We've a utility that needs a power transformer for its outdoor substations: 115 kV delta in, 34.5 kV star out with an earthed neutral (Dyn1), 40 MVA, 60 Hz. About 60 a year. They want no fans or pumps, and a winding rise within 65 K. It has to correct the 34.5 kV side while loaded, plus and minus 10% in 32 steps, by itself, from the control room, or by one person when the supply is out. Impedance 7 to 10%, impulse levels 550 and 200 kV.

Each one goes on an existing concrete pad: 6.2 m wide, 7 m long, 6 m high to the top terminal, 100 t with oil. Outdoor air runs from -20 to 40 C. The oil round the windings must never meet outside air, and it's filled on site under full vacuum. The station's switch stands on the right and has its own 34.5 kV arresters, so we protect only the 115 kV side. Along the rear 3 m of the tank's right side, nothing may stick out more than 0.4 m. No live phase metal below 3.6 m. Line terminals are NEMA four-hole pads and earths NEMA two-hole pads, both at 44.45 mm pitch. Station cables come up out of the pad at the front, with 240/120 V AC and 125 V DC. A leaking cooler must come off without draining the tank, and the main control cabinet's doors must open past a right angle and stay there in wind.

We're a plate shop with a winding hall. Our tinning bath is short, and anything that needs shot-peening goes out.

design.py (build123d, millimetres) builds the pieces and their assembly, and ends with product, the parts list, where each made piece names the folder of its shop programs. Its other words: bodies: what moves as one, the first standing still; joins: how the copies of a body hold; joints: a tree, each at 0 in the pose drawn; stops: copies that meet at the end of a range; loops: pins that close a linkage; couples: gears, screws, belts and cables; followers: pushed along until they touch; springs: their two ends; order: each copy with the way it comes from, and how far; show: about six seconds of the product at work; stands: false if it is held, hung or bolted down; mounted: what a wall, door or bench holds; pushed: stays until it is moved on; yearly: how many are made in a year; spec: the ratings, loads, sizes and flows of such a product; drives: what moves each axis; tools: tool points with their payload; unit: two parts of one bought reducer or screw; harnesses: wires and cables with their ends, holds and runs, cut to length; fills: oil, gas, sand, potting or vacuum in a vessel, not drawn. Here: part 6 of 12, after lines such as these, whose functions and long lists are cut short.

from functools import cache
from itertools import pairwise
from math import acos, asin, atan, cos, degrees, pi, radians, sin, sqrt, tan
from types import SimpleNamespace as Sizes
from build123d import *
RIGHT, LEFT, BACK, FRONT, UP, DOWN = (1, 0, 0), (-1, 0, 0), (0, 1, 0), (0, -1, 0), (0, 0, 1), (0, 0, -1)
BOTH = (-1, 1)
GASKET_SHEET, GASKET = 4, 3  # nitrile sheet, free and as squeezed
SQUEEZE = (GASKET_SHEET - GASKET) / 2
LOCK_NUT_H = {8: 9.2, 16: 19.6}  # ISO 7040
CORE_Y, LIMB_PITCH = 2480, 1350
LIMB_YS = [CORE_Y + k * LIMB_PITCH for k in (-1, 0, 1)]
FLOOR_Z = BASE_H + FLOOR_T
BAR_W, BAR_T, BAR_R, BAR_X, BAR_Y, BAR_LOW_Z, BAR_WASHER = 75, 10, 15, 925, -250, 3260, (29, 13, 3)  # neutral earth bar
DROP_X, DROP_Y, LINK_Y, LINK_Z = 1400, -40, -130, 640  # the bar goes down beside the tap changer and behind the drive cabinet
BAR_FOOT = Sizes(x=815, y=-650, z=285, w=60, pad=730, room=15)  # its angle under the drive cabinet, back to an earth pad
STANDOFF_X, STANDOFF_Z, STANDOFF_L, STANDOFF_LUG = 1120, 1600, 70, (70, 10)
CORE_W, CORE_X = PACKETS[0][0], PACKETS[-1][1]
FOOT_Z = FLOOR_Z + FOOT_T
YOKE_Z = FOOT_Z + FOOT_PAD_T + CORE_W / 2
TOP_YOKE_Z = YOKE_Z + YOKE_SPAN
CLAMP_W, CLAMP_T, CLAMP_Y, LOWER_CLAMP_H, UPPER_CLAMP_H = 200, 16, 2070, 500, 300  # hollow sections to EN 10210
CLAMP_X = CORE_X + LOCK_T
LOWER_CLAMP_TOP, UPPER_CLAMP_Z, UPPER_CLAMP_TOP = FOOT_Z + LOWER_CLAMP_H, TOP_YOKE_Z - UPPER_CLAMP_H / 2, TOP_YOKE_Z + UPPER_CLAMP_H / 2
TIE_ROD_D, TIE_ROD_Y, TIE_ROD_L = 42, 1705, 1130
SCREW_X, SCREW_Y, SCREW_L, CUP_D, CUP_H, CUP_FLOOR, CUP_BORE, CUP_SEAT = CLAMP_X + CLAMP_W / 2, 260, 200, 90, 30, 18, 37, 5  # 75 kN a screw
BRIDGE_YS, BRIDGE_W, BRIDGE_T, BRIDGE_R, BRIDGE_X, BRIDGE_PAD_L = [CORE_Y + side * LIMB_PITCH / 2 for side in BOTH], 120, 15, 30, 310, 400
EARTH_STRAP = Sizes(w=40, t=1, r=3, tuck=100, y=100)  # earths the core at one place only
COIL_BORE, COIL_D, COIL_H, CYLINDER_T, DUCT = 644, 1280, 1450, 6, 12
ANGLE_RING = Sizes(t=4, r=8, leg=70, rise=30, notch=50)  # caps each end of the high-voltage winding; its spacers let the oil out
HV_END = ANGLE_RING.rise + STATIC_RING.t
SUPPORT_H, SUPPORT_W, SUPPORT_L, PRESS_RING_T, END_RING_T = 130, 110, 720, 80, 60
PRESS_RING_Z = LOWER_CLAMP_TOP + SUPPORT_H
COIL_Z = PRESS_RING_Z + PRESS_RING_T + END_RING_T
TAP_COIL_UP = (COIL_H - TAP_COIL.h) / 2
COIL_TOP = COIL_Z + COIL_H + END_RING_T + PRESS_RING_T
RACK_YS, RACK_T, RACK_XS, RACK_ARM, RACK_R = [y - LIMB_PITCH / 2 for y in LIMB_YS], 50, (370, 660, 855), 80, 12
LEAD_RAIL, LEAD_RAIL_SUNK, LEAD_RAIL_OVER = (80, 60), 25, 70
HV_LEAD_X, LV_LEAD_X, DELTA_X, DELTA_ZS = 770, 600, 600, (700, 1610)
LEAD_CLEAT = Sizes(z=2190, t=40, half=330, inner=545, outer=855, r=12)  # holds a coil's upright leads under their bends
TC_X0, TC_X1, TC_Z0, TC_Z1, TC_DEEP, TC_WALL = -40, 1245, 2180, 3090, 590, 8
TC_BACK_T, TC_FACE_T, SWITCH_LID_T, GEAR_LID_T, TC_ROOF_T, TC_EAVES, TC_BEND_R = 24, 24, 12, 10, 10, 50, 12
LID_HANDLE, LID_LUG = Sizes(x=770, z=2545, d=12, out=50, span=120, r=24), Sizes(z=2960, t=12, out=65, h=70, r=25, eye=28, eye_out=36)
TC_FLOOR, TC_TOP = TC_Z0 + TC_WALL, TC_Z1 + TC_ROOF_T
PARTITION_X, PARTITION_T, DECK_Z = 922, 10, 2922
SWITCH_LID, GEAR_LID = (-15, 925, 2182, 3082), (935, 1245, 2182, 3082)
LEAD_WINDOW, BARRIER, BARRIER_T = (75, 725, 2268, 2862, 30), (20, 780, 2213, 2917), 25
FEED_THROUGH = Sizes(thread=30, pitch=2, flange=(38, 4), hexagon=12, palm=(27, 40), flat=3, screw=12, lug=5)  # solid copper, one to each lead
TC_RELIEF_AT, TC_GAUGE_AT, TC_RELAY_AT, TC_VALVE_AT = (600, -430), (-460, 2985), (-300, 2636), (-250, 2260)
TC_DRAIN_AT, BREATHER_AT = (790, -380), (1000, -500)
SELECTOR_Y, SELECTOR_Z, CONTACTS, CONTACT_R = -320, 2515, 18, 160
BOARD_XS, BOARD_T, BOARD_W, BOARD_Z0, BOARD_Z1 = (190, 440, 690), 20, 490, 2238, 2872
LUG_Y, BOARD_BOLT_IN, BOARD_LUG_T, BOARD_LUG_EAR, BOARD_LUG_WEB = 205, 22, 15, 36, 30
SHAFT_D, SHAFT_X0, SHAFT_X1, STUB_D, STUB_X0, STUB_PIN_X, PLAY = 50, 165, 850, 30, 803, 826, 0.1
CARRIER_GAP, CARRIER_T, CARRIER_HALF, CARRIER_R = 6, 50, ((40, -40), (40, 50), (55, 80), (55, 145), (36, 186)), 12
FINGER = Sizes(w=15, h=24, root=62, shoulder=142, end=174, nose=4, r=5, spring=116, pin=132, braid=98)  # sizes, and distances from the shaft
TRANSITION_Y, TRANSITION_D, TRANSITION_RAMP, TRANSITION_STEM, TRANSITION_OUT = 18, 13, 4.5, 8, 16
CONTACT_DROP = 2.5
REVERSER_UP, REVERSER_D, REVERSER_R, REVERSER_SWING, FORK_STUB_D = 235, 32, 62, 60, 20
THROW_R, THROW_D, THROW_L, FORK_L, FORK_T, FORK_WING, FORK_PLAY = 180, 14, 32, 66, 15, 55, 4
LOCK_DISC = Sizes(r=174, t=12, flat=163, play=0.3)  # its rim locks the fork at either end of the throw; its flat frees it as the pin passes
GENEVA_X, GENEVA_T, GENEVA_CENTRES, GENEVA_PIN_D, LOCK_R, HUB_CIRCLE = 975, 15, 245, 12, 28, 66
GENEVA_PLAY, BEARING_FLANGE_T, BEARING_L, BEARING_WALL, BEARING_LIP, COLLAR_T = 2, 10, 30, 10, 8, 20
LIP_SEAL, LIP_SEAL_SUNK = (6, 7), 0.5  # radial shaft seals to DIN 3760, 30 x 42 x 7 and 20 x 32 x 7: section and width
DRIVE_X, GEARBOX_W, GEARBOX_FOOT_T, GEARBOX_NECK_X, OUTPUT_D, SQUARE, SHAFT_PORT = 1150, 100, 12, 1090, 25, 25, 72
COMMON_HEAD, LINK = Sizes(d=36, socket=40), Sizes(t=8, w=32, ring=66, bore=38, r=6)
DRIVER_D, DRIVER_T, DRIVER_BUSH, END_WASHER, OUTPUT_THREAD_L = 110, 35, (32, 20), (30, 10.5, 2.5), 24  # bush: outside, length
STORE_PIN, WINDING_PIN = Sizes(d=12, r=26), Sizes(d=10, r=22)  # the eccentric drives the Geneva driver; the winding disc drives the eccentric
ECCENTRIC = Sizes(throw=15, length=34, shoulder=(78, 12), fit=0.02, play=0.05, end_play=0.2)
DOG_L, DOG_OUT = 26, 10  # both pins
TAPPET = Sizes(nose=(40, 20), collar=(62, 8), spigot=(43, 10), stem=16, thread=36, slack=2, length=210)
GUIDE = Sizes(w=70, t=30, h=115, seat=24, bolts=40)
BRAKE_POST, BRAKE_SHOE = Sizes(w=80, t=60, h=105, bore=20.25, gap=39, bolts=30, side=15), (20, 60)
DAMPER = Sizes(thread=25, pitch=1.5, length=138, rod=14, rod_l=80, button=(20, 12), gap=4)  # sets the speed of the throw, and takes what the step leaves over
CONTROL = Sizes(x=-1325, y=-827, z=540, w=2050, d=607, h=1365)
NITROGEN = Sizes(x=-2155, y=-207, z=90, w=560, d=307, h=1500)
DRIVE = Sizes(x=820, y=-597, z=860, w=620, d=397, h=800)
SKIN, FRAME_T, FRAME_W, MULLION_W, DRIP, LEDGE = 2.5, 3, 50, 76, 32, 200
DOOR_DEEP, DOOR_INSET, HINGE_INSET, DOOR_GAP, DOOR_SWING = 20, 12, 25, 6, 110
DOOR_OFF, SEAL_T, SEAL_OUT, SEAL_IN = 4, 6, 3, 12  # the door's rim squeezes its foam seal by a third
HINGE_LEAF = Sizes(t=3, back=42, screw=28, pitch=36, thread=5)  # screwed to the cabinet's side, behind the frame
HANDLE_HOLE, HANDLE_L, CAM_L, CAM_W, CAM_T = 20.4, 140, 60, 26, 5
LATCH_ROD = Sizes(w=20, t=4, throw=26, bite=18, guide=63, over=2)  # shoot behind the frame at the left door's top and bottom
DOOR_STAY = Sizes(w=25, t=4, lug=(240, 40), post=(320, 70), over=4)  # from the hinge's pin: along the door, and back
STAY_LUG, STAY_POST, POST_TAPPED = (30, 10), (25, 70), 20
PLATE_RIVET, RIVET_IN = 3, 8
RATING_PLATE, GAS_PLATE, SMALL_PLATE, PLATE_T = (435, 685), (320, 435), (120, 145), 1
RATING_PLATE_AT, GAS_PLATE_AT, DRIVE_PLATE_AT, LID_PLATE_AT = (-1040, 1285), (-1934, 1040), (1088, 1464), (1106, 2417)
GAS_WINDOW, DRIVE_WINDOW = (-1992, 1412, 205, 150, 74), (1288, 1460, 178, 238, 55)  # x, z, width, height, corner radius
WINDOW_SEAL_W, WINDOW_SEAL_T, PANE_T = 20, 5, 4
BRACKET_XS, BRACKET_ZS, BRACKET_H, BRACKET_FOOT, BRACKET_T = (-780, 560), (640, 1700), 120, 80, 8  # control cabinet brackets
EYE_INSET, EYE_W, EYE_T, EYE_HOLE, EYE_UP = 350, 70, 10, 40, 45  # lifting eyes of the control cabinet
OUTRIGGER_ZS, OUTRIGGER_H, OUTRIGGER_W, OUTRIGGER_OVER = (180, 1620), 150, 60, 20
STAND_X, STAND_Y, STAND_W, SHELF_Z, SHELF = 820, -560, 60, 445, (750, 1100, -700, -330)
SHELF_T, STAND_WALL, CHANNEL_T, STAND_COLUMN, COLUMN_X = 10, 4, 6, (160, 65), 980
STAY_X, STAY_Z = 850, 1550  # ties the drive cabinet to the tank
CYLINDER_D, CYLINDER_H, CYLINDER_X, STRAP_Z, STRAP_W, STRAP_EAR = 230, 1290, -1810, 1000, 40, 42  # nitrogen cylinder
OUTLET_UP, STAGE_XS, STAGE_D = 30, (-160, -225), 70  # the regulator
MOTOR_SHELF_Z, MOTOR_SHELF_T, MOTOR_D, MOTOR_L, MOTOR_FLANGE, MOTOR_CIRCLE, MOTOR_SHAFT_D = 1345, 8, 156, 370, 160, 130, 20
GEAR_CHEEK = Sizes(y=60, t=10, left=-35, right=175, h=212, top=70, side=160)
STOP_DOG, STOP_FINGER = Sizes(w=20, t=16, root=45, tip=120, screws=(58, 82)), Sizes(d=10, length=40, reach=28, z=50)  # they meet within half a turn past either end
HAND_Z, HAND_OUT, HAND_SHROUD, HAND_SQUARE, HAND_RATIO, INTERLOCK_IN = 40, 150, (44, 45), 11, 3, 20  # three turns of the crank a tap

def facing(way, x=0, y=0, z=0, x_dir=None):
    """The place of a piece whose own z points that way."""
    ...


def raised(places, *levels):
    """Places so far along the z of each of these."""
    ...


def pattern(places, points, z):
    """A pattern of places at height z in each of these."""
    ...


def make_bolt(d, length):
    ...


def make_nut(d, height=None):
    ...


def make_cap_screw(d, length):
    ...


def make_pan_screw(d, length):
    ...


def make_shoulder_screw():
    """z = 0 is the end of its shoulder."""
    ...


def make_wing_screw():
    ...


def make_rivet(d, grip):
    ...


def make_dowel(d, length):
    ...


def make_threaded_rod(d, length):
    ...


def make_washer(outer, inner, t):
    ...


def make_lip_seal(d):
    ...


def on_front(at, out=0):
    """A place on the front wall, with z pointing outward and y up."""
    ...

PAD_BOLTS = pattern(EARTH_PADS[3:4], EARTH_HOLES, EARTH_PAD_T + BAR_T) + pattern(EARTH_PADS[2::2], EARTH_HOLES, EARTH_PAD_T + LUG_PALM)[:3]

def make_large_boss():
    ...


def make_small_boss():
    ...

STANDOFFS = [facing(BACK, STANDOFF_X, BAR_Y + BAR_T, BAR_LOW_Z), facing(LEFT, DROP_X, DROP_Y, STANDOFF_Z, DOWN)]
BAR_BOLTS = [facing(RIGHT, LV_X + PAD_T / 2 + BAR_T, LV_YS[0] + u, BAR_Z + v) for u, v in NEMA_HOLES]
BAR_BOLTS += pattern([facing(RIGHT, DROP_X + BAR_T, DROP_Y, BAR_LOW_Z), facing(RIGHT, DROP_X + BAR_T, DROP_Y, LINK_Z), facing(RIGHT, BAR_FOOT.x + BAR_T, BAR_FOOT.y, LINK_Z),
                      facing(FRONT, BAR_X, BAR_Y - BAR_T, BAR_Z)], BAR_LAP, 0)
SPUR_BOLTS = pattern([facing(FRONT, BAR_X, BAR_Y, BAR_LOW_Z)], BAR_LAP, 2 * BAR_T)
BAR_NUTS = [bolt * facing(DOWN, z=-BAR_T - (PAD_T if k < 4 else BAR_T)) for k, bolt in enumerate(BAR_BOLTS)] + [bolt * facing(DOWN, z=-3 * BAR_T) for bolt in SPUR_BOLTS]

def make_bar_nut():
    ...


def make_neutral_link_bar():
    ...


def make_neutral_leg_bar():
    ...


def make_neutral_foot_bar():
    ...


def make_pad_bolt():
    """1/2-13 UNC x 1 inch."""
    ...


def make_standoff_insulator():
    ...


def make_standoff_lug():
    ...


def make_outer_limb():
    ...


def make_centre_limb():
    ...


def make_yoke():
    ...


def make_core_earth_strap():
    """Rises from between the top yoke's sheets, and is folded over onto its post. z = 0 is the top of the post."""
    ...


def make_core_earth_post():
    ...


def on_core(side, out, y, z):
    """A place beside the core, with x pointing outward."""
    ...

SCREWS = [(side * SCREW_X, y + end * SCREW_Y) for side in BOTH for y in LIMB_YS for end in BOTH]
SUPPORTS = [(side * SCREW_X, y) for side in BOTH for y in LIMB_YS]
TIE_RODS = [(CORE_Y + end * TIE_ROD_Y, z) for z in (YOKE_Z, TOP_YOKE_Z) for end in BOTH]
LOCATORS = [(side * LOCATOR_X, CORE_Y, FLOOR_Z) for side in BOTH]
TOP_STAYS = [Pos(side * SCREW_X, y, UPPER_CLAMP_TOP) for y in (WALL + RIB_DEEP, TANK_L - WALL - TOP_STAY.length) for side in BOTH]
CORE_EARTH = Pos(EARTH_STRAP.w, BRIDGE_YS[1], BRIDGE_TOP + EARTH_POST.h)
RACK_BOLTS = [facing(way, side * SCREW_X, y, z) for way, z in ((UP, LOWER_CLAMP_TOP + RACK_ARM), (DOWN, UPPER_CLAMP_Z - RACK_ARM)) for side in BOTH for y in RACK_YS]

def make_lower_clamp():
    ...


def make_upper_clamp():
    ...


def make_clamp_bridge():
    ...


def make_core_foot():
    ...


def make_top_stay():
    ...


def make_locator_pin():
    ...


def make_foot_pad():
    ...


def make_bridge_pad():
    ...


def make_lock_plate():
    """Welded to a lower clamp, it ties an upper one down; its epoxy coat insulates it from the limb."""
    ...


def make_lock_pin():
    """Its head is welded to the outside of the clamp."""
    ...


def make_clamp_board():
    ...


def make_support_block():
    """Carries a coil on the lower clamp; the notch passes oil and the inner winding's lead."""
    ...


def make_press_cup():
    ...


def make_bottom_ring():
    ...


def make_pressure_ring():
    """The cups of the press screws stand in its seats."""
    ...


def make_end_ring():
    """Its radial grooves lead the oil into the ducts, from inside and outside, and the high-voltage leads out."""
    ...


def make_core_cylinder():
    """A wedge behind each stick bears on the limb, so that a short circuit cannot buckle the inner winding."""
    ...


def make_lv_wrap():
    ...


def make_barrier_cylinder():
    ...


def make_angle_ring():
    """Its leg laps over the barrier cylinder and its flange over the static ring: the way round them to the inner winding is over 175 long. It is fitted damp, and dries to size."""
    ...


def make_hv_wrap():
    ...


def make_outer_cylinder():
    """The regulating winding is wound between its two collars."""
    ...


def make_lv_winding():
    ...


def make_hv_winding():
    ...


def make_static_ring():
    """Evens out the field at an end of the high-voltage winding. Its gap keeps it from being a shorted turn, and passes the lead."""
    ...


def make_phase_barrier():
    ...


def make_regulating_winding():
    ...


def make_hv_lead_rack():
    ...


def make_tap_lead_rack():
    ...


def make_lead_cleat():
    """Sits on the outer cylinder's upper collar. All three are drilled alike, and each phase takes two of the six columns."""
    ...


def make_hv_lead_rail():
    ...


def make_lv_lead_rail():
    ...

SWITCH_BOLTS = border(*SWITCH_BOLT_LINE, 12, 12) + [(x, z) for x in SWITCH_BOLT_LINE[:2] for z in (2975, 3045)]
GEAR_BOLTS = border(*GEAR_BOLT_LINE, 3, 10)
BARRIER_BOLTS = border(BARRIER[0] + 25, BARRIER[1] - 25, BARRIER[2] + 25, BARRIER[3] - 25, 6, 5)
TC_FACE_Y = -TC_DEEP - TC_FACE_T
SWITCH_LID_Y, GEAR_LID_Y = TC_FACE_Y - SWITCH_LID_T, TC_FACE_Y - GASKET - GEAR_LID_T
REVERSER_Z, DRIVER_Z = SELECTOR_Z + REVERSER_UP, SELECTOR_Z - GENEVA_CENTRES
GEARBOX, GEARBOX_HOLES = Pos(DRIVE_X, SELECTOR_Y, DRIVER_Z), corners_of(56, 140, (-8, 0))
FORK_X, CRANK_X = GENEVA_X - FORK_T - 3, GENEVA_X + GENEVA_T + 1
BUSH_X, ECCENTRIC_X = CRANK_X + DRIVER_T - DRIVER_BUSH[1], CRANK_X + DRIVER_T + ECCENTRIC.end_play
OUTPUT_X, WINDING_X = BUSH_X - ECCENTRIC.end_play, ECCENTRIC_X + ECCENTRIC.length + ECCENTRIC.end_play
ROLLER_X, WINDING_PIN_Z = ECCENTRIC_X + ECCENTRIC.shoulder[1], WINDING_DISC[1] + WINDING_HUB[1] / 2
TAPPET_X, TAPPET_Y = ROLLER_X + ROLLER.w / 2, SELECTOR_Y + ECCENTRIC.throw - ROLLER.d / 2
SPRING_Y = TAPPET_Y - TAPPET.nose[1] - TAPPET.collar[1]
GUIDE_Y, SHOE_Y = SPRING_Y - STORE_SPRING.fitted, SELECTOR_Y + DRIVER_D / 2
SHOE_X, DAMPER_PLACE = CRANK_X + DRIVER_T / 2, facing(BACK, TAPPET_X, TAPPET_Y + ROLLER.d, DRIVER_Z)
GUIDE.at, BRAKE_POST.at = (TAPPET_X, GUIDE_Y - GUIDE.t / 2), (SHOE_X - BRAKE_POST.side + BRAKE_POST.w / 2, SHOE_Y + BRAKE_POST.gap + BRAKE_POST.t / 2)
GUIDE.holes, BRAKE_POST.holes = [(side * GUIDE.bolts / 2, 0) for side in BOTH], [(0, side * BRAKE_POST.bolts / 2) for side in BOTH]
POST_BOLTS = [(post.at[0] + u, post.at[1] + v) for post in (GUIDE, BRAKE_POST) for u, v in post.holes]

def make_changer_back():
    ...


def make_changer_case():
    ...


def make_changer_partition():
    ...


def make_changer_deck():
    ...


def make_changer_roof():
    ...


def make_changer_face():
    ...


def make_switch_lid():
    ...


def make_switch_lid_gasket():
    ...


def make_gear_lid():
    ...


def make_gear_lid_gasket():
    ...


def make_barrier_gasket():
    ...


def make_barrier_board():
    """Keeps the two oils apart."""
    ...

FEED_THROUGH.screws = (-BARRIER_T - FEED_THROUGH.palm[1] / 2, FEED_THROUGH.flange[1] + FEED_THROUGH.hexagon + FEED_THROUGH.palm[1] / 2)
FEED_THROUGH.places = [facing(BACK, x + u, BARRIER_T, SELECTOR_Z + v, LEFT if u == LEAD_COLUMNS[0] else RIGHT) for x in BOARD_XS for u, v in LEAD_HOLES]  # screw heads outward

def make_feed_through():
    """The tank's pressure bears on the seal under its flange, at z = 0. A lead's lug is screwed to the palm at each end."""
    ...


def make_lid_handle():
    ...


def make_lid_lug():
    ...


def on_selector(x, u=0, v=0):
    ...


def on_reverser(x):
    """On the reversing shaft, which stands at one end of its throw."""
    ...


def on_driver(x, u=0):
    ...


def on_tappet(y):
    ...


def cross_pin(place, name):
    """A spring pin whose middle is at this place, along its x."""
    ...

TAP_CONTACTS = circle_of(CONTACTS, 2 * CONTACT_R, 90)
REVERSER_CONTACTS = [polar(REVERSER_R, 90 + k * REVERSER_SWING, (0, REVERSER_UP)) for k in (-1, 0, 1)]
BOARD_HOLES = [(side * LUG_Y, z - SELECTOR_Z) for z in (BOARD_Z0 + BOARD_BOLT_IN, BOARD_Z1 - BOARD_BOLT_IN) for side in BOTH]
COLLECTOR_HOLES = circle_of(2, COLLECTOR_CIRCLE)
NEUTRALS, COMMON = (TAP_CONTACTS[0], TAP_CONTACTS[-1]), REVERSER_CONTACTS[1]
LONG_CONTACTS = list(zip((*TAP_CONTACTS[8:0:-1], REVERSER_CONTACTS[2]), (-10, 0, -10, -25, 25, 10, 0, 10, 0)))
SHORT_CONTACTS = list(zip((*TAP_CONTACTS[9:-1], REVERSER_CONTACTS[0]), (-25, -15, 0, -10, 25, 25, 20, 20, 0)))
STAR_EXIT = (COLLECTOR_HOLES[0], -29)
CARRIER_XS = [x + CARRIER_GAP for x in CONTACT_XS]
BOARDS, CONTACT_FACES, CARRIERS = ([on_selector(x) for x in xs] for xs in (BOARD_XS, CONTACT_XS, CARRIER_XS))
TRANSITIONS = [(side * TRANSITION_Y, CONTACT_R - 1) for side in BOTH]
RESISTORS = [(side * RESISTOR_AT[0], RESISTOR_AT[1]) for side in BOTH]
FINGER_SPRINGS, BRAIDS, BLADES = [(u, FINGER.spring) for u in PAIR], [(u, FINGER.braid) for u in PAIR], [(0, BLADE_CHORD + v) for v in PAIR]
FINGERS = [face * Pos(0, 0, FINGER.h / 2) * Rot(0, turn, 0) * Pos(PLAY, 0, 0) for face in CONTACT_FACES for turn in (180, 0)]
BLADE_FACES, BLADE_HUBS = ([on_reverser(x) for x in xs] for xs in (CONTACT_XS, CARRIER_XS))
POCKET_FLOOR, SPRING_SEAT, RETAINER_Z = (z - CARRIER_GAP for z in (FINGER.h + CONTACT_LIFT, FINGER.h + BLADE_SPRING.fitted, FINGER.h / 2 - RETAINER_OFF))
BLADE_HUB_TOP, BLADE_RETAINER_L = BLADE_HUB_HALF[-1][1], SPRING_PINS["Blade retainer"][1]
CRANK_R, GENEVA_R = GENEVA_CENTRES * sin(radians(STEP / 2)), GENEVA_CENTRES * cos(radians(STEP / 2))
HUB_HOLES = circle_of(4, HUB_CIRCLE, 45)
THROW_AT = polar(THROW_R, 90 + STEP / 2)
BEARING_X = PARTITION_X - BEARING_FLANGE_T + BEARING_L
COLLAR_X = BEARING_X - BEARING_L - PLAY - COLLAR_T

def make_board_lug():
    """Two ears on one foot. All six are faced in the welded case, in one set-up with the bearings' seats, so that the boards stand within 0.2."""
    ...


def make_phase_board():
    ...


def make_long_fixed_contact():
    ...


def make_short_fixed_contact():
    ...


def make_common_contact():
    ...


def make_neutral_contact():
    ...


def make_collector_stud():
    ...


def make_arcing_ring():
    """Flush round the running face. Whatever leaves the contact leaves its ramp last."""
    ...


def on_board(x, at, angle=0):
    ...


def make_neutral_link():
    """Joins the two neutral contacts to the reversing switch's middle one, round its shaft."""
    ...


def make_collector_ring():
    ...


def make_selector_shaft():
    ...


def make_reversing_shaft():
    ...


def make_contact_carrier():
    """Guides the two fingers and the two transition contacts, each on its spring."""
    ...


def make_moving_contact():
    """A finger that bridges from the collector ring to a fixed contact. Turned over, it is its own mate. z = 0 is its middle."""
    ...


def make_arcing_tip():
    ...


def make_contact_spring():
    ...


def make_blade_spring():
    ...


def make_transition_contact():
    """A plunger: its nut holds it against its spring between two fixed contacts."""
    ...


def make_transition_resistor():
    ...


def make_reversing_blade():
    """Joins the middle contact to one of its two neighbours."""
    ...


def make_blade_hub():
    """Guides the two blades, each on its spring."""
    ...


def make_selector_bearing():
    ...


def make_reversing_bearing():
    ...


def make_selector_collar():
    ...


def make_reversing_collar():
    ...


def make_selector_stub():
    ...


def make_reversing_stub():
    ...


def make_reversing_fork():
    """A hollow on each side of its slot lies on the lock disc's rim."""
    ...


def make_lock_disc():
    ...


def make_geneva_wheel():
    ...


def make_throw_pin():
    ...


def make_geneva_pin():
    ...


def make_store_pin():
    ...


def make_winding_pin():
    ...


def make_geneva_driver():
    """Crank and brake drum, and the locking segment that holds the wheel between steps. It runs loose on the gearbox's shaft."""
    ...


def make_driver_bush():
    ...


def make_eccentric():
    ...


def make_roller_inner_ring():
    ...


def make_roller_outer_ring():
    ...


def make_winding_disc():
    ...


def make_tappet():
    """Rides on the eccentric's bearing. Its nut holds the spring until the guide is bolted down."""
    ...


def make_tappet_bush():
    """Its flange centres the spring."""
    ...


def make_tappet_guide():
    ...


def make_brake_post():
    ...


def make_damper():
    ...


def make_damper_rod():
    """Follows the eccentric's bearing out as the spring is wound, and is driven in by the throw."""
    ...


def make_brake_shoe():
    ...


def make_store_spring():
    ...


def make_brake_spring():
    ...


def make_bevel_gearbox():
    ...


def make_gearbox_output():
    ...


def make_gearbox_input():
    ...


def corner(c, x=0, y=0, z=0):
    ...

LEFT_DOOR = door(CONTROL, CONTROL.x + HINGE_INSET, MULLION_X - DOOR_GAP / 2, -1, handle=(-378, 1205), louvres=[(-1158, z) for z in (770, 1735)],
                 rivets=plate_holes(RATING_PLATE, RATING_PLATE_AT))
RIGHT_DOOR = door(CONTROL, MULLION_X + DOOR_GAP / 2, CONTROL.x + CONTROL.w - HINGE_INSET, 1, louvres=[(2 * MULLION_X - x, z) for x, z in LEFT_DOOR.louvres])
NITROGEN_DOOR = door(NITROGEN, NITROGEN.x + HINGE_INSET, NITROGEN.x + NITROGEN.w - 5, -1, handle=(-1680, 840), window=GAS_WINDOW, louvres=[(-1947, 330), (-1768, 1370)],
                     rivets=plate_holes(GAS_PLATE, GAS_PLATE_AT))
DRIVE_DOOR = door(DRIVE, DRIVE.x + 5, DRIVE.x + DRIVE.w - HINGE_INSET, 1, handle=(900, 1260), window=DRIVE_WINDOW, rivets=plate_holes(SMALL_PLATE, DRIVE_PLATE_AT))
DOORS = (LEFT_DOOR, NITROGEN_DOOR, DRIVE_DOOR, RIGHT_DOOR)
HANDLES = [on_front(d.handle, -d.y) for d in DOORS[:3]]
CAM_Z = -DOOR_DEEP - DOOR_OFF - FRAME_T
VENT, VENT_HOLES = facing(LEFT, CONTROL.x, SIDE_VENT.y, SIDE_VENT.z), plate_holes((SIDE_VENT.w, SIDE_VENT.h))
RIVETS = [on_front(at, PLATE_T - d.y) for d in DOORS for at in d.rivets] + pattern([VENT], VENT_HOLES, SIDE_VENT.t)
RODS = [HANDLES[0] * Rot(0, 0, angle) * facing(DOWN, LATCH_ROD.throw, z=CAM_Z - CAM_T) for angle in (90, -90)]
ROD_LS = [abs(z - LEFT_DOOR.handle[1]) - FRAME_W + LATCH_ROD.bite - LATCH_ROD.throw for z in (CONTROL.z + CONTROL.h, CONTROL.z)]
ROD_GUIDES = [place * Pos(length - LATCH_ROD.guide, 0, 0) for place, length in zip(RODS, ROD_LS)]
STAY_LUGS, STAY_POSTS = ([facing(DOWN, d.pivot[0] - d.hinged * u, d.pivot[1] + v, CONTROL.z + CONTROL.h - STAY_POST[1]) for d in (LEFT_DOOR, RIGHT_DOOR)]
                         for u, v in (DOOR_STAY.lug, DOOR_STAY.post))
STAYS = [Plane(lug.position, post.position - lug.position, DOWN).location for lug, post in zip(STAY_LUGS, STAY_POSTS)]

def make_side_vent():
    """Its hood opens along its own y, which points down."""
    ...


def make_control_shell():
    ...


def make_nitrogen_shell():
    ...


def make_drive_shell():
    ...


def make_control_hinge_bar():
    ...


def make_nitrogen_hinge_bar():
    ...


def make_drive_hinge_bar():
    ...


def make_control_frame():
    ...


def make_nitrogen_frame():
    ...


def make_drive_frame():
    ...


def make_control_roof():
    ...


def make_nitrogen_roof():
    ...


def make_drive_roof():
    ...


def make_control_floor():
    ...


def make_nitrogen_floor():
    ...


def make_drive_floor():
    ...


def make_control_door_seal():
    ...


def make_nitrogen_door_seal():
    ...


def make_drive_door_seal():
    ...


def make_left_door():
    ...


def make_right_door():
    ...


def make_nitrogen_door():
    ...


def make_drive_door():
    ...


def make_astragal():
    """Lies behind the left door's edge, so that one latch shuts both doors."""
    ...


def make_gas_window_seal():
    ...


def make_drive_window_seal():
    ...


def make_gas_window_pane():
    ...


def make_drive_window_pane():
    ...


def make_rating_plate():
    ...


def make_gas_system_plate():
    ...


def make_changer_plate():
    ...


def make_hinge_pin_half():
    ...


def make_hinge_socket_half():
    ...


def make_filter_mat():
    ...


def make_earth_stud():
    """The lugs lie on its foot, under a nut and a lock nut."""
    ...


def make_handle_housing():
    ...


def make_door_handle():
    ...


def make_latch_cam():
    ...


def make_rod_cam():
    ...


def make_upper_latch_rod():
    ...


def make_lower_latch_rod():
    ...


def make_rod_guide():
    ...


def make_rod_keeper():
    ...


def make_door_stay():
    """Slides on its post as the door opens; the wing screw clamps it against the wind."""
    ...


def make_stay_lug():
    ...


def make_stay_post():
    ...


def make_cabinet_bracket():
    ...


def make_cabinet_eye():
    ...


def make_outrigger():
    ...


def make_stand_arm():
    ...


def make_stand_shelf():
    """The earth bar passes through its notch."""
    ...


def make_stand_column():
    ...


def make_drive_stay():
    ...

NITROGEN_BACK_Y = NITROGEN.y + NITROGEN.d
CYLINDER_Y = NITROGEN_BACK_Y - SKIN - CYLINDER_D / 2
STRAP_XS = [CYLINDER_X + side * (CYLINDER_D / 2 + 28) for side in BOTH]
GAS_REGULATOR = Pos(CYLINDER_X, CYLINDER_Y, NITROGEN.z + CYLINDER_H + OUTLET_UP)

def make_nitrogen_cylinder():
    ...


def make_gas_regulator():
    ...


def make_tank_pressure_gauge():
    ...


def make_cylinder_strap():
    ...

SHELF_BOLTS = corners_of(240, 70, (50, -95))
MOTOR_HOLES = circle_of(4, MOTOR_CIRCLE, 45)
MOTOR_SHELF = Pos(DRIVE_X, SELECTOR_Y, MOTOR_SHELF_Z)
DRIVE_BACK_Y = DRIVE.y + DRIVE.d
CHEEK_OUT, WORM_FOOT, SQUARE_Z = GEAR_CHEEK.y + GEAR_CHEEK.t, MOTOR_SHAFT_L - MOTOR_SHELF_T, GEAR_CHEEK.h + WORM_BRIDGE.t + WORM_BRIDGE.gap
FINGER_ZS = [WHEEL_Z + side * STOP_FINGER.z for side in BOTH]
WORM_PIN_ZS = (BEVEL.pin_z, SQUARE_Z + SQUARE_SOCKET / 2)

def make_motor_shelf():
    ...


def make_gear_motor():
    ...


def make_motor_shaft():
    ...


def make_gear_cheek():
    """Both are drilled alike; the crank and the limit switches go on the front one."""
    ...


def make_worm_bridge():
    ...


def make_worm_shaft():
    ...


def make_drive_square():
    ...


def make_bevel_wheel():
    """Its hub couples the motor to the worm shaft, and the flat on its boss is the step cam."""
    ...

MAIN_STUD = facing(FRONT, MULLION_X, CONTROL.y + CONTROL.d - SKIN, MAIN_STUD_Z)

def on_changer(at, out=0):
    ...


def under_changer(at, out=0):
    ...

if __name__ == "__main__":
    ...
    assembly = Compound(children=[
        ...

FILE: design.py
        Pos(0, 0, LINK_Z) * make_neutral_link_bar(),  # Neutral link bar-1
        Pos(BAR_FOOT.x, BAR_FOOT.y, 0) * make_neutral_leg_bar(),  # Neutral leg bar-1
        Pos(0, 0, BAR_FOOT.z) * make_neutral_foot_bar(),  # Neutral foot bar-1
        *[place * make_bolt(12, 50) for place in BAR_BOLTS + SPUR_BOLTS],  # Bar bolt
        *[place * make_bar_nut() for place in BAR_NUTS],  # Bar nut

        *[place * make_pad_bolt() for place in PAD_BOLTS],  # Pad bolt
        *[place * make_standoff_insulator() for place in STANDOFFS],  # Standoff insulator
        *[place * make_standoff_lug() for place in raised(STANDOFFS, STANDOFF_L)],  # Standoff lug
        *[place * end * make_bolt(12, 25) for place in STANDOFFS for end in (facing(DOWN, z=-BAR_T), Pos(0, 0, STANDOFF_L + STANDOFF_LUG[1]))],  # Standoff bolt

        *[Pos(*at) * make_locator_pin() for at in LOCATORS],  # Locator pin
        *[Pos(0, y, FLOOR_Z) * make_core_foot() for y in LIMB_YS],  # Core foot
        *[Pos(0, y, FOOT_Z) * make_foot_pad() for y in LIMB_YS],  # Foot pad
        Pos(0, CORE_Y, YOKE_Z) * make_yoke(),  # Yoke-1
        Pos(0, CORE_Y, TOP_YOKE_Z) * Rot(0, 180, 0) * make_yoke(),  # Yoke-2
        *[Pos(0, y, YOKE_Z) * Rot(0, 0, 180 * (y > CORE_Y)) * make_outer_limb() for y in LIMB_YS[::2]],  # Outer limb
        Pos(0, CORE_Y, YOKE_Z) * make_centre_limb(),  # Centre limb-1
        *[on_core(side, CORE_X, y, YOKE_Z) * make_lock_plate() for side in BOTH for y in LIMB_YS],  # Lock plate
        *[facing((-side, 0, 0), side * (CLAMP_X + CLAMP_W), y, TOP_YOKE_Z) * make_lock_pin() for side in BOTH for y in LIMB_YS],  # Lock pin
        *[on_core(side, SCREW_X, CORE_Y, FOOT_Z + LOWER_CLAMP_H / 2) * make_lower_clamp() for side in BOTH],  # Lower clamp
        *[on_core(side, SCREW_X, CORE_Y, TOP_YOKE_Z) * make_upper_clamp() for side in BOTH],  # Upper clamp
        *[on_core(side, CORE_X, y, z) * make_clamp_board() for z in (YOKE_Z, TOP_YOKE_Z) for side in BOTH for y in BRIDGE_YS],  # Clamp board
        *[facing(RIGHT, TIE_ROD_L / 2, y, z) * make_threaded_rod(TIE_ROD_D, TIE_ROD_L) for y, z in TIE_RODS],  # Tie rod
        *[facing((side, 0, 0), side * (CLAMP_X + CLAMP_W), y, z) * make_nut(TIE_ROD_D) for side in BOTH for y, z in TIE_RODS],  # Tie rod nut
        *[place * make_top_stay() for place in TOP_STAYS],  # Top stay
        *[Pos(0, y, UPPER_CLAMP_TOP) * make_clamp_bridge() for y in BRIDGE_YS],  # Clamp bridge
        *[Pos(0, y, TOP_YOKE_Z + CORE_W / 2) * make_bridge_pad() for y in BRIDGE_YS],  # Bridge pad
        *[Pos(side * SCREW_X, y, UPPER_CLAMP_TOP + BRIDGE_T) * make_bolt(16, 35) for y in BRIDGE_YS for side in BOTH],  # Bridge bolt
        CORE_EARTH * make_core_earth_post(),  # Core earth post-1
        CORE_EARTH * Pos(-EARTH_STRAP.w, 0, 0) * make_core_earth_strap(),  # Core earth strap-1
        CORE_EARTH * Pos(0, 0, EARTH_STRAP.t) * make_bolt(10, 12),  # Core earth bolt-1
        *[Pos(x, y, LOWER_CLAMP_TOP) * make_support_block() for x, y in SUPPORTS],  # Support block
        *[Pos(0, y, PRESS_RING_Z) * make_bottom_ring() for y in LIMB_YS],  # Bottom ring
        *[Pos(0, y, COIL_TOP - PRESS_RING_T) * make_pressure_ring() for y in LIMB_YS],  # Pressure ring
        *[facing(way, 0, y, z) * make_end_ring() for way, z in ((UP, COIL_Z - END_RING_T), (DOWN, COIL_Z + COIL_H + END_RING_T)) for y in LIMB_YS],  # End ring
        *[Pos(0, y, COIL_Z) * make_core_cylinder() for y in LIMB_YS],  # Core cylinder
        *[Pos(0, y, COIL_Z) * make_barrier_cylinder() for y in LIMB_YS],  # Barrier cylinder
        *[Pos(0, y, COIL_Z) * make_outer_cylinder() for y in LIMB_YS],  # Outer cylinder
        *[Pos(0, y, COIL_Z) * make_lv_wrap() for y in LIMB_YS],  # LV wrap
        *[Pos(0, y, COIL_Z) * make_hv_wrap() for y in LIMB_YS],  # HV wrap
        *[Pos(0, y, COIL_Z) * make_lv_winding() for y in LIMB_YS],  # LV winding
        *[Pos(0, y, COIL_Z + HV_END) * make_hv_winding() for y in LIMB_YS],  # HV winding
        *[Pos(0, y, COIL_Z + z) * make_static_ring() for y in LIMB_YS for z in (ANGLE_RING.rise, COIL_H - HV_END)],  # Static ring
        *[facing(way, 0, y, z) * make_angle_ring() for y in LIMB_YS for way, z in ((UP, COIL_Z), (DOWN, COIL_Z + COIL_H))],  # Angle ring
        *[Pos(0, y, COIL_Z + TAP_COIL_UP) * make_regulating_winding() for y in LIMB_YS],  # Regulating winding
        *[Pos(x, y, COIL_TOP - CUP_SEAT) * make_press_cup() for x, y in SCREWS],  # Press cup
        *[Pos(x, y, COIL_TOP - CUP_SEAT + CUP_FLOOR + SCREW_L) * make_bolt(36, SCREW_L) for x, y in SCREWS],  # Press screw
        *[facing(DOWN, x, y, UPPER_CLAMP_Z) * make_nut(36) for x, y in SCREWS],  # Press screw nut
        *[on_core(-1, 0, y, 0) * make_hv_lead_rack() for y in RACK_YS],  # HV lead rack
        *[on_core(1, 0, y, 0) * make_tap_lead_rack() for y in RACK_YS],  # Tap lead rack
        *[place * make_bolt(16, 100) for place in RACK_BOLTS],  # Rack bolt
        *[Pos(0, y, LEAD_CLEAT.z) * make_lead_cleat() for y in LIMB_YS],  # Lead cleat
        *[Pos(0, y + RACK_T / 2, 0) * make_phase_barrier() for y in RACK_YS[1:]],  # Phase barrier
        Pos(-HV_LEAD_X, 0, UPPER_CLAMP_Z - LEAD_RAIL_SUNK) * make_hv_lead_rail(),  # HV lead rail-1
        Pos(LV_LEAD_X, 0, UPPER_CLAMP_Z - LEAD_RAIL_SUNK) * make_lv_lead_rail(),  # LV lead rail-1

        Pos(0, -TC_BACK_T, 0) * make_changer_back(),  # Changer back-1
        Pos(0, 0, 0) * make_changer_case(),  # Changer case-1
        Pos(PARTITION_X, 0, 0) * make_changer_partition(),  # Changer partition-1
        Pos(0, 0, DECK_Z) * make_changer_deck(),  # Changer deck-1
        Pos(0, 0, TC_Z1) * make_changer_roof(),  # Changer roof-1
        Pos(0, TC_FACE_Y, 0) * make_changer_face(),  # Changer face-1
        on_changer(TC_GAUGE_AT) * make_large_boss(),  # Large boss-3
        *[on_changer(at) * make_small_boss() for at in (TC_RELAY_AT, TC_VALVE_AT)],  # Small boss
        *[under_changer(at) * make_small_boss() for at in (TC_DRAIN_AT, BREATHER_AT)],  # Small boss
        Pos(0, SWITCH_LID_Y, 0) * make_switch_lid(),  # Switch lid-1
        Pos(0, TC_FACE_Y - SQUEEZE, 0) * make_switch_lid_gasket(),  # Switch lid gasket-1
        Pos(LID_HANDLE.x, SWITCH_LID_Y, LID_HANDLE.z) * make_lid_handle(),  # Lid handle-1
        Pos(sum(SWITCH_LID[:2]) / 2, SWITCH_LID_Y, LID_LUG.z) * make_lid_lug(),  # Lid lug-1
        Pos(0, GEAR_LID_Y, 0) * make_gear_lid(),  # Gear lid-1
        Pos(0, TC_FACE_Y - GASKET - SQUEEZE, 0) * make_gear_lid_gasket(),  # Gear lid gasket-1
        *[on_front(at, -y) * make_bolt(12, 25) for y, bolts in ((SWITCH_LID_Y, SWITCH_BOLTS), (GEAR_LID_Y, GEAR_BOLTS)) for at in bolts],  # Lid bolt
        Pos(0, 0, 0) * make_barrier_board(),  # Barrier board-1
        *[place * make_feed_through() for place in FEED_THROUGH.places],  # Feed-through
        Pos(0, -GASKET - SQUEEZE, 0) * make_barrier_gasket(),  # Barrier gasket-1
        *[facing(BACK, x, BARRIER_T, z) * make_bolt(12, 40) for x, z in BARRIER_BOLTS],  # Barrier bolt

        *[on_selector(x - BOARD_LUG_T, 0, v) * Rot(0, 0, 180 * (v > 0)) * make_board_lug() for _, v in BOARD_HOLES[::2] for x in BOARD_XS],  # Board lug
        *[place * make_phase_board() for place in BOARDS],  # Phase board
        *[place * make_bolt(12, 35) for place in pattern(BOARDS, BOARD_HOLES, BOARD_T)],  # Board bolt
        *[on_board(x, *contact) * make_long_fixed_contact() for x in BOARD_XS for contact in LONG_CONTACTS],  # Long fixed contact
        *[on_board(x, *contact) * make_short_fixed_contact() for x in BOARD_XS for contact in SHORT_CONTACTS],  # Short fixed contact
        *[place * make_neutral_link() for place in raised(BOARDS, -LINK.t)],  # Neutral link
        *[on_board(x, COMMON) * make_common_contact() for x in BOARD_XS],  # Common contact
        *[on_board(x, at) * make_neutral_contact() for x in BOARD_XS for at in NEUTRALS],  # Neutral contact
        *[place * make_arcing_ring() for place in pattern(BOARDS, TAP_CONTACTS + REVERSER_CONTACTS, BOARD_T)],  # Arcing ring
        *[place * make_collector_ring() for place in raised(BOARDS, BOARD_T)],  # Collector ring
        *[on_board(x, *STAR_EXIT) * make_collector_stud() for x in BOARD_XS],  # Collector stud
        *[on_board(x, COLLECTOR_HOLES[1]) * facing(DOWN) * make_bolt(12, 40) for x in BOARD_XS],  # Collector bolt
        on_selector(SHAFT_X0) * make_selector_shaft(),  # Selector shaft-1
        *[place * make_contact_carrier() for place in CARRIERS],  # Contact carrier
        *[cross_pin(on_selector(x + CARRIER_T / 2), "Carrier pin") for x in CARRIER_XS],  # Carrier pin
        *[place * make_moving_contact() for place in FINGERS],  # Moving contact
        *[place * make_arcing_tip() for place in FINGERS],  # Arcing tip
        *[cross_pin(place * Pos(0, FINGER.pin, RETAINER_Z), "Contact retainer") for place in CARRIERS],  # Contact retainer
        *[place * make_blade_spring() for place in pattern(CONTACT_FACES, FINGER_SPRINGS, FINGER.h) + pattern(BLADE_FACES, BLADES, FINGER.h)],  # Blade spring
        *[place * make_contact_spring() for place in pattern(CONTACT_FACES, TRANSITIONS, FINGER.h)],  # Contact spring
        *[place * facing(DOWN) * make_transition_contact() for place in pattern(CONTACT_FACES, TRANSITIONS, FINGER.h)],  # Transition contact
        *[place * make_nut(TRANSITION_STEM, LOCK_NUT_H[TRANSITION_STEM]) for place in pattern(CARRIERS, TRANSITIONS, CARRIER_T + CONTACT_DROP)],  # Transition nut
        *[place * make_transition_resistor() for place in pattern(CARRIERS, RESISTORS, CARRIER_T)],  # Transition resistor
        on_reverser(SHAFT_X0) * make_reversing_shaft(),  # Reversing shaft-1
        *[place * make_reversing_blade() for place in pattern(BLADE_FACES, BLADES, 0)],  # Reversing blade
        *[place * make_blade_hub() for place in BLADE_HUBS],  # Blade hub
        *[cross_pin(place * Pos(0, BLADE_HUB_TOP - BLADE_RETAINER_L / 2, RETAINER_Z) * Rot(0, 0, 90), "Blade retainer") for place in BLADE_HUBS],  # Blade retainer
        *[cross_pin(place, "Blade pin") for place in raised(BLADE_HUBS, CARRIER_T / 2)],  # Blade pin
        on_selector(BEARING_X) * make_selector_bearing(),  # Selector bearing-1
        on_selector(BEARING_X - LIP_SEAL_SUNK) * make_lip_seal(STUB_D),  # Selector seal-1
        on_selector(STUB_X0) * make_selector_stub(),  # Selector stub-1
        cross_pin(on_selector(STUB_PIN_X), "Selector stub pin"),  # Selector stub pin-1
        on_selector(COLLAR_X) * make_selector_collar(),  # Selector collar-1
        cross_pin(on_selector(COLLAR_X + COLLAR_T / 2), "Selector collar pin"),  # Selector collar pin-1
        on_reverser(BEARING_X) * make_reversing_bearing(),  # Reversing bearing-1
        on_reverser(BEARING_X - LIP_SEAL_SUNK) * make_lip_seal(FORK_STUB_D),  # Reversing seal-1
        on_reverser(STUB_X0) * make_reversing_stub(),  # Reversing stub-1
        cross_pin(on_reverser(STUB_PIN_X), "Reversing stub pin"),  # Reversing stub pin-1
        on_reverser(COLLAR_X) * make_reversing_collar(),  # Reversing collar-1
        cross_pin(on_reverser(COLLAR_X + COLLAR_T / 2), "Reversing collar pin"),  # Reversing collar pin-1
        on_reverser(FORK_X) * make_reversing_fork(),  # Reversing fork-1
        on_selector(GENEVA_X - LOCK_DISC.t) * make_lock_disc(),  # Lock disc-1
        on_selector(GENEVA_X) * make_geneva_wheel(),  # Geneva wheel-1
        on_selector(GENEVA_X + GENEVA_T - THROW_L, *THROW_AT) * make_throw_pin(),  # Throw pin-1
        *[on_selector(GENEVA_X + GENEVA_T, *at) * make_bolt(10, 40) for at in HUB_HOLES],  # Wheel bolt

        on_driver(CRANK_X) * make_geneva_driver(),  # Geneva driver-1
        on_driver(GENEVA_X) * Pos(0, -CRANK_R, 0) * make_geneva_pin(),  # Geneva pin-1
        on_driver(BUSH_X) * make_driver_bush(),  # Driver bush-1
        on_driver(ECCENTRIC_X, ECCENTRIC.throw) * make_eccentric(),  # Eccentric-1
        on_driver(ECCENTRIC_X - DOG_OUT, STORE_PIN.r) * make_store_pin(),  # Store pin-1
        on_driver(ROLLER_X, ECCENTRIC.throw) * make_roller_inner_ring(),  # Roller inner ring-1
        on_driver(ROLLER_X, ECCENTRIC.throw) * make_roller_outer_ring(),  # Roller outer ring-1
        on_driver(WINDING_X) * make_winding_disc(),  # Winding disc-1
        on_driver(WINDING_X - DOG_OUT, WINDING_PIN.r) * make_winding_pin(),  # Winding pin-1
        cross_pin(on_driver(WINDING_X + WINDING_PIN_Z), "Driver pin"),  # Driver pin-1
        on_driver(OUTPUT_X - END_WASHER[2]) * make_washer(*END_WASHER),  # End washer-1
        on_driver(OUTPUT_X - END_WASHER[2]) * facing(DOWN) * make_cap_screw(10, 20),  # End screw-1
        on_tappet(TAPPET_Y) * make_tappet(),  # Tappet-1
        on_tappet(SPRING_Y) * make_store_spring(),  # Store spring-1
        on_tappet(GUIDE_Y) * make_tappet_bush(),  # Tappet bush-1
        on_tappet(GUIDE_Y - GUIDE.t - TAPPET.slack) * make_nut(TAPPET.stem, LOCK_NUT_H[TAPPET.stem]),  # Tappet nut-1
        Pos(*GUIDE.at, TC_FLOOR) * make_tappet_guide(),  # Tappet guide-1
        Pos(*BRAKE_POST.at, TC_FLOOR) * make_brake_post(),  # Brake post-1
        facing(BACK, SHOE_X, SHOE_Y, DRIVER_Z) * make_brake_shoe(),  # Brake shoe-1
        facing(BACK, SHOE_X, SHOE_Y + BRAKE_SHOE[1], DRIVER_Z) * make_brake_spring(),  # Brake spring-1
        DAMPER_PLACE * Pos(0, 0, DAMPER.button[1] + DAMPER.gap) * make_damper(),  # Damper-1
        DAMPER_PLACE * make_damper_rod(),  # Damper rod-1
        *[under_changer(at) * make_bolt(12, 30) for at in POST_BOLTS],  # Post bolt
        GEARBOX * make_bevel_gearbox(),  # Bevel gearbox-1
        GEARBOX * make_gearbox_output(),  # Gearbox output-1
        GEARBOX * make_gearbox_input(),  # Gearbox input-1
        *[Pos(DRIVE_X + u, SELECTOR_Y + v, TC_FLOOR + GEARBOX_FOOT_T) * make_bolt(8, 20) for u, v in GEARBOX_HOLES],  # Gearbox bolt

        *[facing(FRONT, x, 0, z, DOWN) * make_cabinet_bracket() for x in BRACKET_XS for z in BRACKET_ZS],  # Cabinet bracket
        *[facing(BACK, NITROGEN.x - OUTRIGGER_OVER, NITROGEN_BACK_Y, z) * make_outrigger() for z in OUTRIGGER_ZS],  # Outrigger
        Pos(STAND_X, STAND_Y - STAND_W / 2, SHELF_Z + SHELF_T + STAND_W / 2) * make_stand_arm(),  # Stand arm-1
        Pos(0, 0, SHELF_Z) * make_stand_shelf(),  # Stand shelf-1
        Pos(COLUMN_X, STAND_Y, SHELF_Z + SHELF_T) * make_stand_column(),  # Stand column-1
        Pos(STAY_X, DRIVE_BACK_Y, STAY_Z) * make_drive_stay(),  # Drive stay-1
        corner(CONTROL) * make_control_shell(),  # Control shell-1
        corner(CONTROL) * make_control_frame(),  # Control frame-1
        corner(CONTROL, z=CONTROL.h) * make_control_roof(),  # Control roof-1
        corner(CONTROL, z=-FRAME_T) * make_control_floor(),  # Control floor-1
        corner(LEFT_DOOR, y=DOOR_DEEP + DOOR_OFF) * make_control_door_seal(),  # Control door seal-1
        corner(NITROGEN) * make_nitrogen_shell(),  # Nitrogen shell-1
        corner(NITROGEN) * make_nitrogen_frame(),  # Nitrogen frame-1
        corner(NITROGEN, z=NITROGEN.h) * make_nitrogen_roof(),  # Nitrogen roof-1
        corner(NITROGEN, z=-FRAME_T) * make_nitrogen_floor(),  # Nitrogen floor-1
        corner(NITROGEN_DOOR, y=DOOR_DEEP + DOOR_OFF) * make_nitrogen_door_seal(),  # Nitrogen door seal-1
        corner(DRIVE) * make_drive_shell(),  # Drive shell-1
        corner(DRIVE) * make_drive_frame(),  # Drive frame-1
        corner(DRIVE, z=DRIVE.h) * make_drive_roof(),  # Drive roof-1
        corner(DRIVE, z=-FRAME_T) * make_drive_floor(),  # Drive floor-1
        corner(DRIVE_DOOR, y=DOOR_DEEP + DOOR_OFF) * make_drive_door_seal(),  # Drive door seal-1
        *[corner(CONTROL, x, (CONTROL.d - EYE_T) / 2, CONTROL.h + FRAME_T) * make_cabinet_eye() for x in (EYE_INSET, CONTROL.w - EYE_INSET)],  # Cabinet eye

        *[d.bar * make_control_hinge_bar() for d in (LEFT_DOOR, RIGHT_DOOR)],  # Control hinge bar
        NITROGEN_DOOR.bar * make_nitrogen_hinge_bar(),  # Nitrogen hinge bar-1
        DRIVE_DOOR.bar * make_drive_hinge_bar(),  # Drive hinge bar-1
        corner(LEFT_DOOR) * make_left_door(),  # Left door-1
        corner(RIGHT_DOOR) * make_right_door(),  # Right door-1
        corner(NITROGEN_DOOR) * make_nitrogen_door(),  # Nitrogen door-1
        corner(DRIVE_DOOR) * make_drive_door(),  # Drive door-1
        corner(RIGHT_DOOR, -DOOR_GAP / 2, DOOR_DEEP) * make_astragal(),  # Astragal-1
        *[place * make_hinge_pin_half() for d in DOORS for place in d.hinges],  # Hinge pin half
        *[place * make_hinge_socket_half() for d in DOORS for place in d.hinges],  # Hinge socket half
        *[place * make_pan_screw(HINGE_LEAF.thread, 12) for d in DOORS for place in d.screws],  # Hinge screw
        *[place * make_earth_stud() for place in (*[d.studs[k] for k in (0, 1) for d in DOORS], MAIN_STUD)],  # Earth stud
        *[facing(BACK, x, d.y + SKIN, z) * make_filter_mat() for d in DOORS for x, z in d.louvres],  # Filter mat
        *[place * make_handle_housing() for place in HANDLES],  # Handle housing
        *[place * make_door_handle() for place in HANDLES],  # Door handle
        *[place * facing(DOWN, z=-SKIN) * make_nut(20, 10) for place in HANDLES],  # Handle nut
        *[place * Rot(0, 0, 90 + 90 * d.hinged) * make_latch_cam() for d, place in zip(DOORS[1:], raised(HANDLES[1:], CAM_Z))],  # Latch cam
        HANDLES[0] * Pos(0, 0, CAM_Z) * make_rod_cam(),  # Rod cam-1
        RODS[0] * make_upper_latch_rod(),  # Upper latch rod-1
        RODS[1] * make_lower_latch_rod(),  # Lower latch rod-1
        *[place * make_rod_guide() for place in ROD_GUIDES],  # Rod guide
        *[place * Pos(length - LATCH_ROD.bite, 0, -CAM_T) * make_rod_keeper() for place, length in zip(RODS, ROD_LS)],  # Rod keeper
        *[place * make_door_stay() for place in STAYS],  # Door stay
        *[place * make_stay_lug() for place in raised(STAY_LUGS, -STAY_LUG[1])],  # Stay lug
        *[place * make_stay_post() for place in STAY_POSTS],  # Stay post
        *[place * make_wing_screw() for place in raised(STAY_POSTS, DOOR_STAY.t)],  # Wing screw
        *[place * make_shoulder_screw() for place in RODS + ROD_GUIDES + STAY_LUGS],  # Shoulder screw
        *[place * facing(DOWN, z=CAM_Z - CAM_T) * make_bolt(6, 12) for place in HANDLES],  # Cam bolt
        on_front(GAS_WINDOW, -NITROGEN_DOOR.y) * make_gas_window_seal(),  # Gas window seal-1
        on_front(GAS_WINDOW, -NITROGEN_DOOR.y - PANE_T) * make_gas_window_pane(),  # Gas window pane-1
        on_front(DRIVE_WINDOW, -DRIVE_DOOR.y) * make_drive_window_seal(),  # Drive window seal-1
        on_front(DRIVE_WINDOW, -DRIVE_DOOR.y - PANE_T) * make_drive_window_pane(),  # Drive window pane-1
        on_front(RATING_PLATE_AT, -LEFT_DOOR.y) * make_rating_plate(),  # Rating plate-1
        VENT * make_side_vent(),  # Side vent-1
        on_front(GAS_PLATE_AT, -NITROGEN_DOOR.y) * make_gas_system_plate(),  # Gas system plate-1
        *[on_front(at, -y) * make_changer_plate() for at, y in ((DRIVE_PLATE_AT, DRIVE_DOOR.y), (LID_PLATE_AT, GEAR_LID_Y))],  # Changer plate
        *[place * make_rivet(PLATE_RIVET, PLATE_T + SKIN) for place in RIVETS],  # Plate rivet

        Pos(CYLINDER_X, CYLINDER_Y, NITROGEN.z) * make_nitrogen_cylinder(),  # Nitrogen cylinder-1
        GAS_REGULATOR * make_gas_regulator(),  # Gas regulator-1
        GAS_REGULATOR * Pos(STAGE_XS[1], 0, -STAGE_D / 2) * make_tank_pressure_gauge(),  # Tank pressure gauge-1
        Pos(CYLINDER_X, NITROGEN_BACK_Y - SKIN, STRAP_Z) * make_cylinder_strap(),  # Cylinder strap-1
        *[facing(FRONT, x, NITROGEN_BACK_Y - 2 * SKIN, STRAP_Z) * make_bolt(8, 16) for x in STRAP_XS],  # Strap bolt
        *[facing(BACK, x, NITROGEN_BACK_Y, STRAP_Z) * make_nut(8) for x in STRAP_XS],  # Strap nut

        MOTOR_SHELF * make_motor_shelf(),  # Motor shelf-1
        *[facing(BACK, DRIVE_X + x, DRIVE_BACK_Y, MOTOR_SHELF_Z + z) * make_bolt(8, 12) for x, z in SHELF_BOLTS],  # Shelf bolt
        MOTOR_SHELF * Pos(0, 0, -MOTOR_SHELF_T) * make_gear_motor(),  # Gear motor-1
        MOTOR_SHELF * Pos(0, 0, -MOTOR_SHELF_T) * make_motor_shaft(),  # Motor shaft-1
        *[MOTOR_SHELF * Pos(*at) * make_bolt(8, 20) for at in MOTOR_HOLES],  # Motor bolt
        *[MOTOR_SHELF * Pos(0, y, 0) * make_gear_cheek() for y in (-CHEEK_OUT, GEAR_CHEEK.y)],  # Gear cheek
        MOTOR_SHELF * Pos(0, 0, GEAR_CHEEK.h) * make_worm_bridge(),  # Worm bridge-1
        MOTOR_SHELF * Pos(0, 0, GEAR_CHEEK.h) * make_driver_bush(),  # Driver bush-2
        MOTOR_SHELF * Pos(0, 0, HAND_Z) * make_bevel_wheel(),  # Bevel wheel-1
        MOTOR_SHELF * make_worm_shaft(),  # Worm shaft-1
        MOTOR_SHELF * Pos(0, 0, SQUARE_Z) * make_drive_square(),  # Drive square-1
        *[cross_pin(place, "Worm shaft pin") for place in raised([MOTOR_SHELF], *WORM_PIN_ZS)],  # Worm shaft pin
        *[MOTOR_SHELF * facing(RIGHT, -STOP_FINGER.reach, z=z) * make_dowel(STOP_FINGER.d, STOP_FINGER.length) for z in FINGER_ZS],  # Stop finger
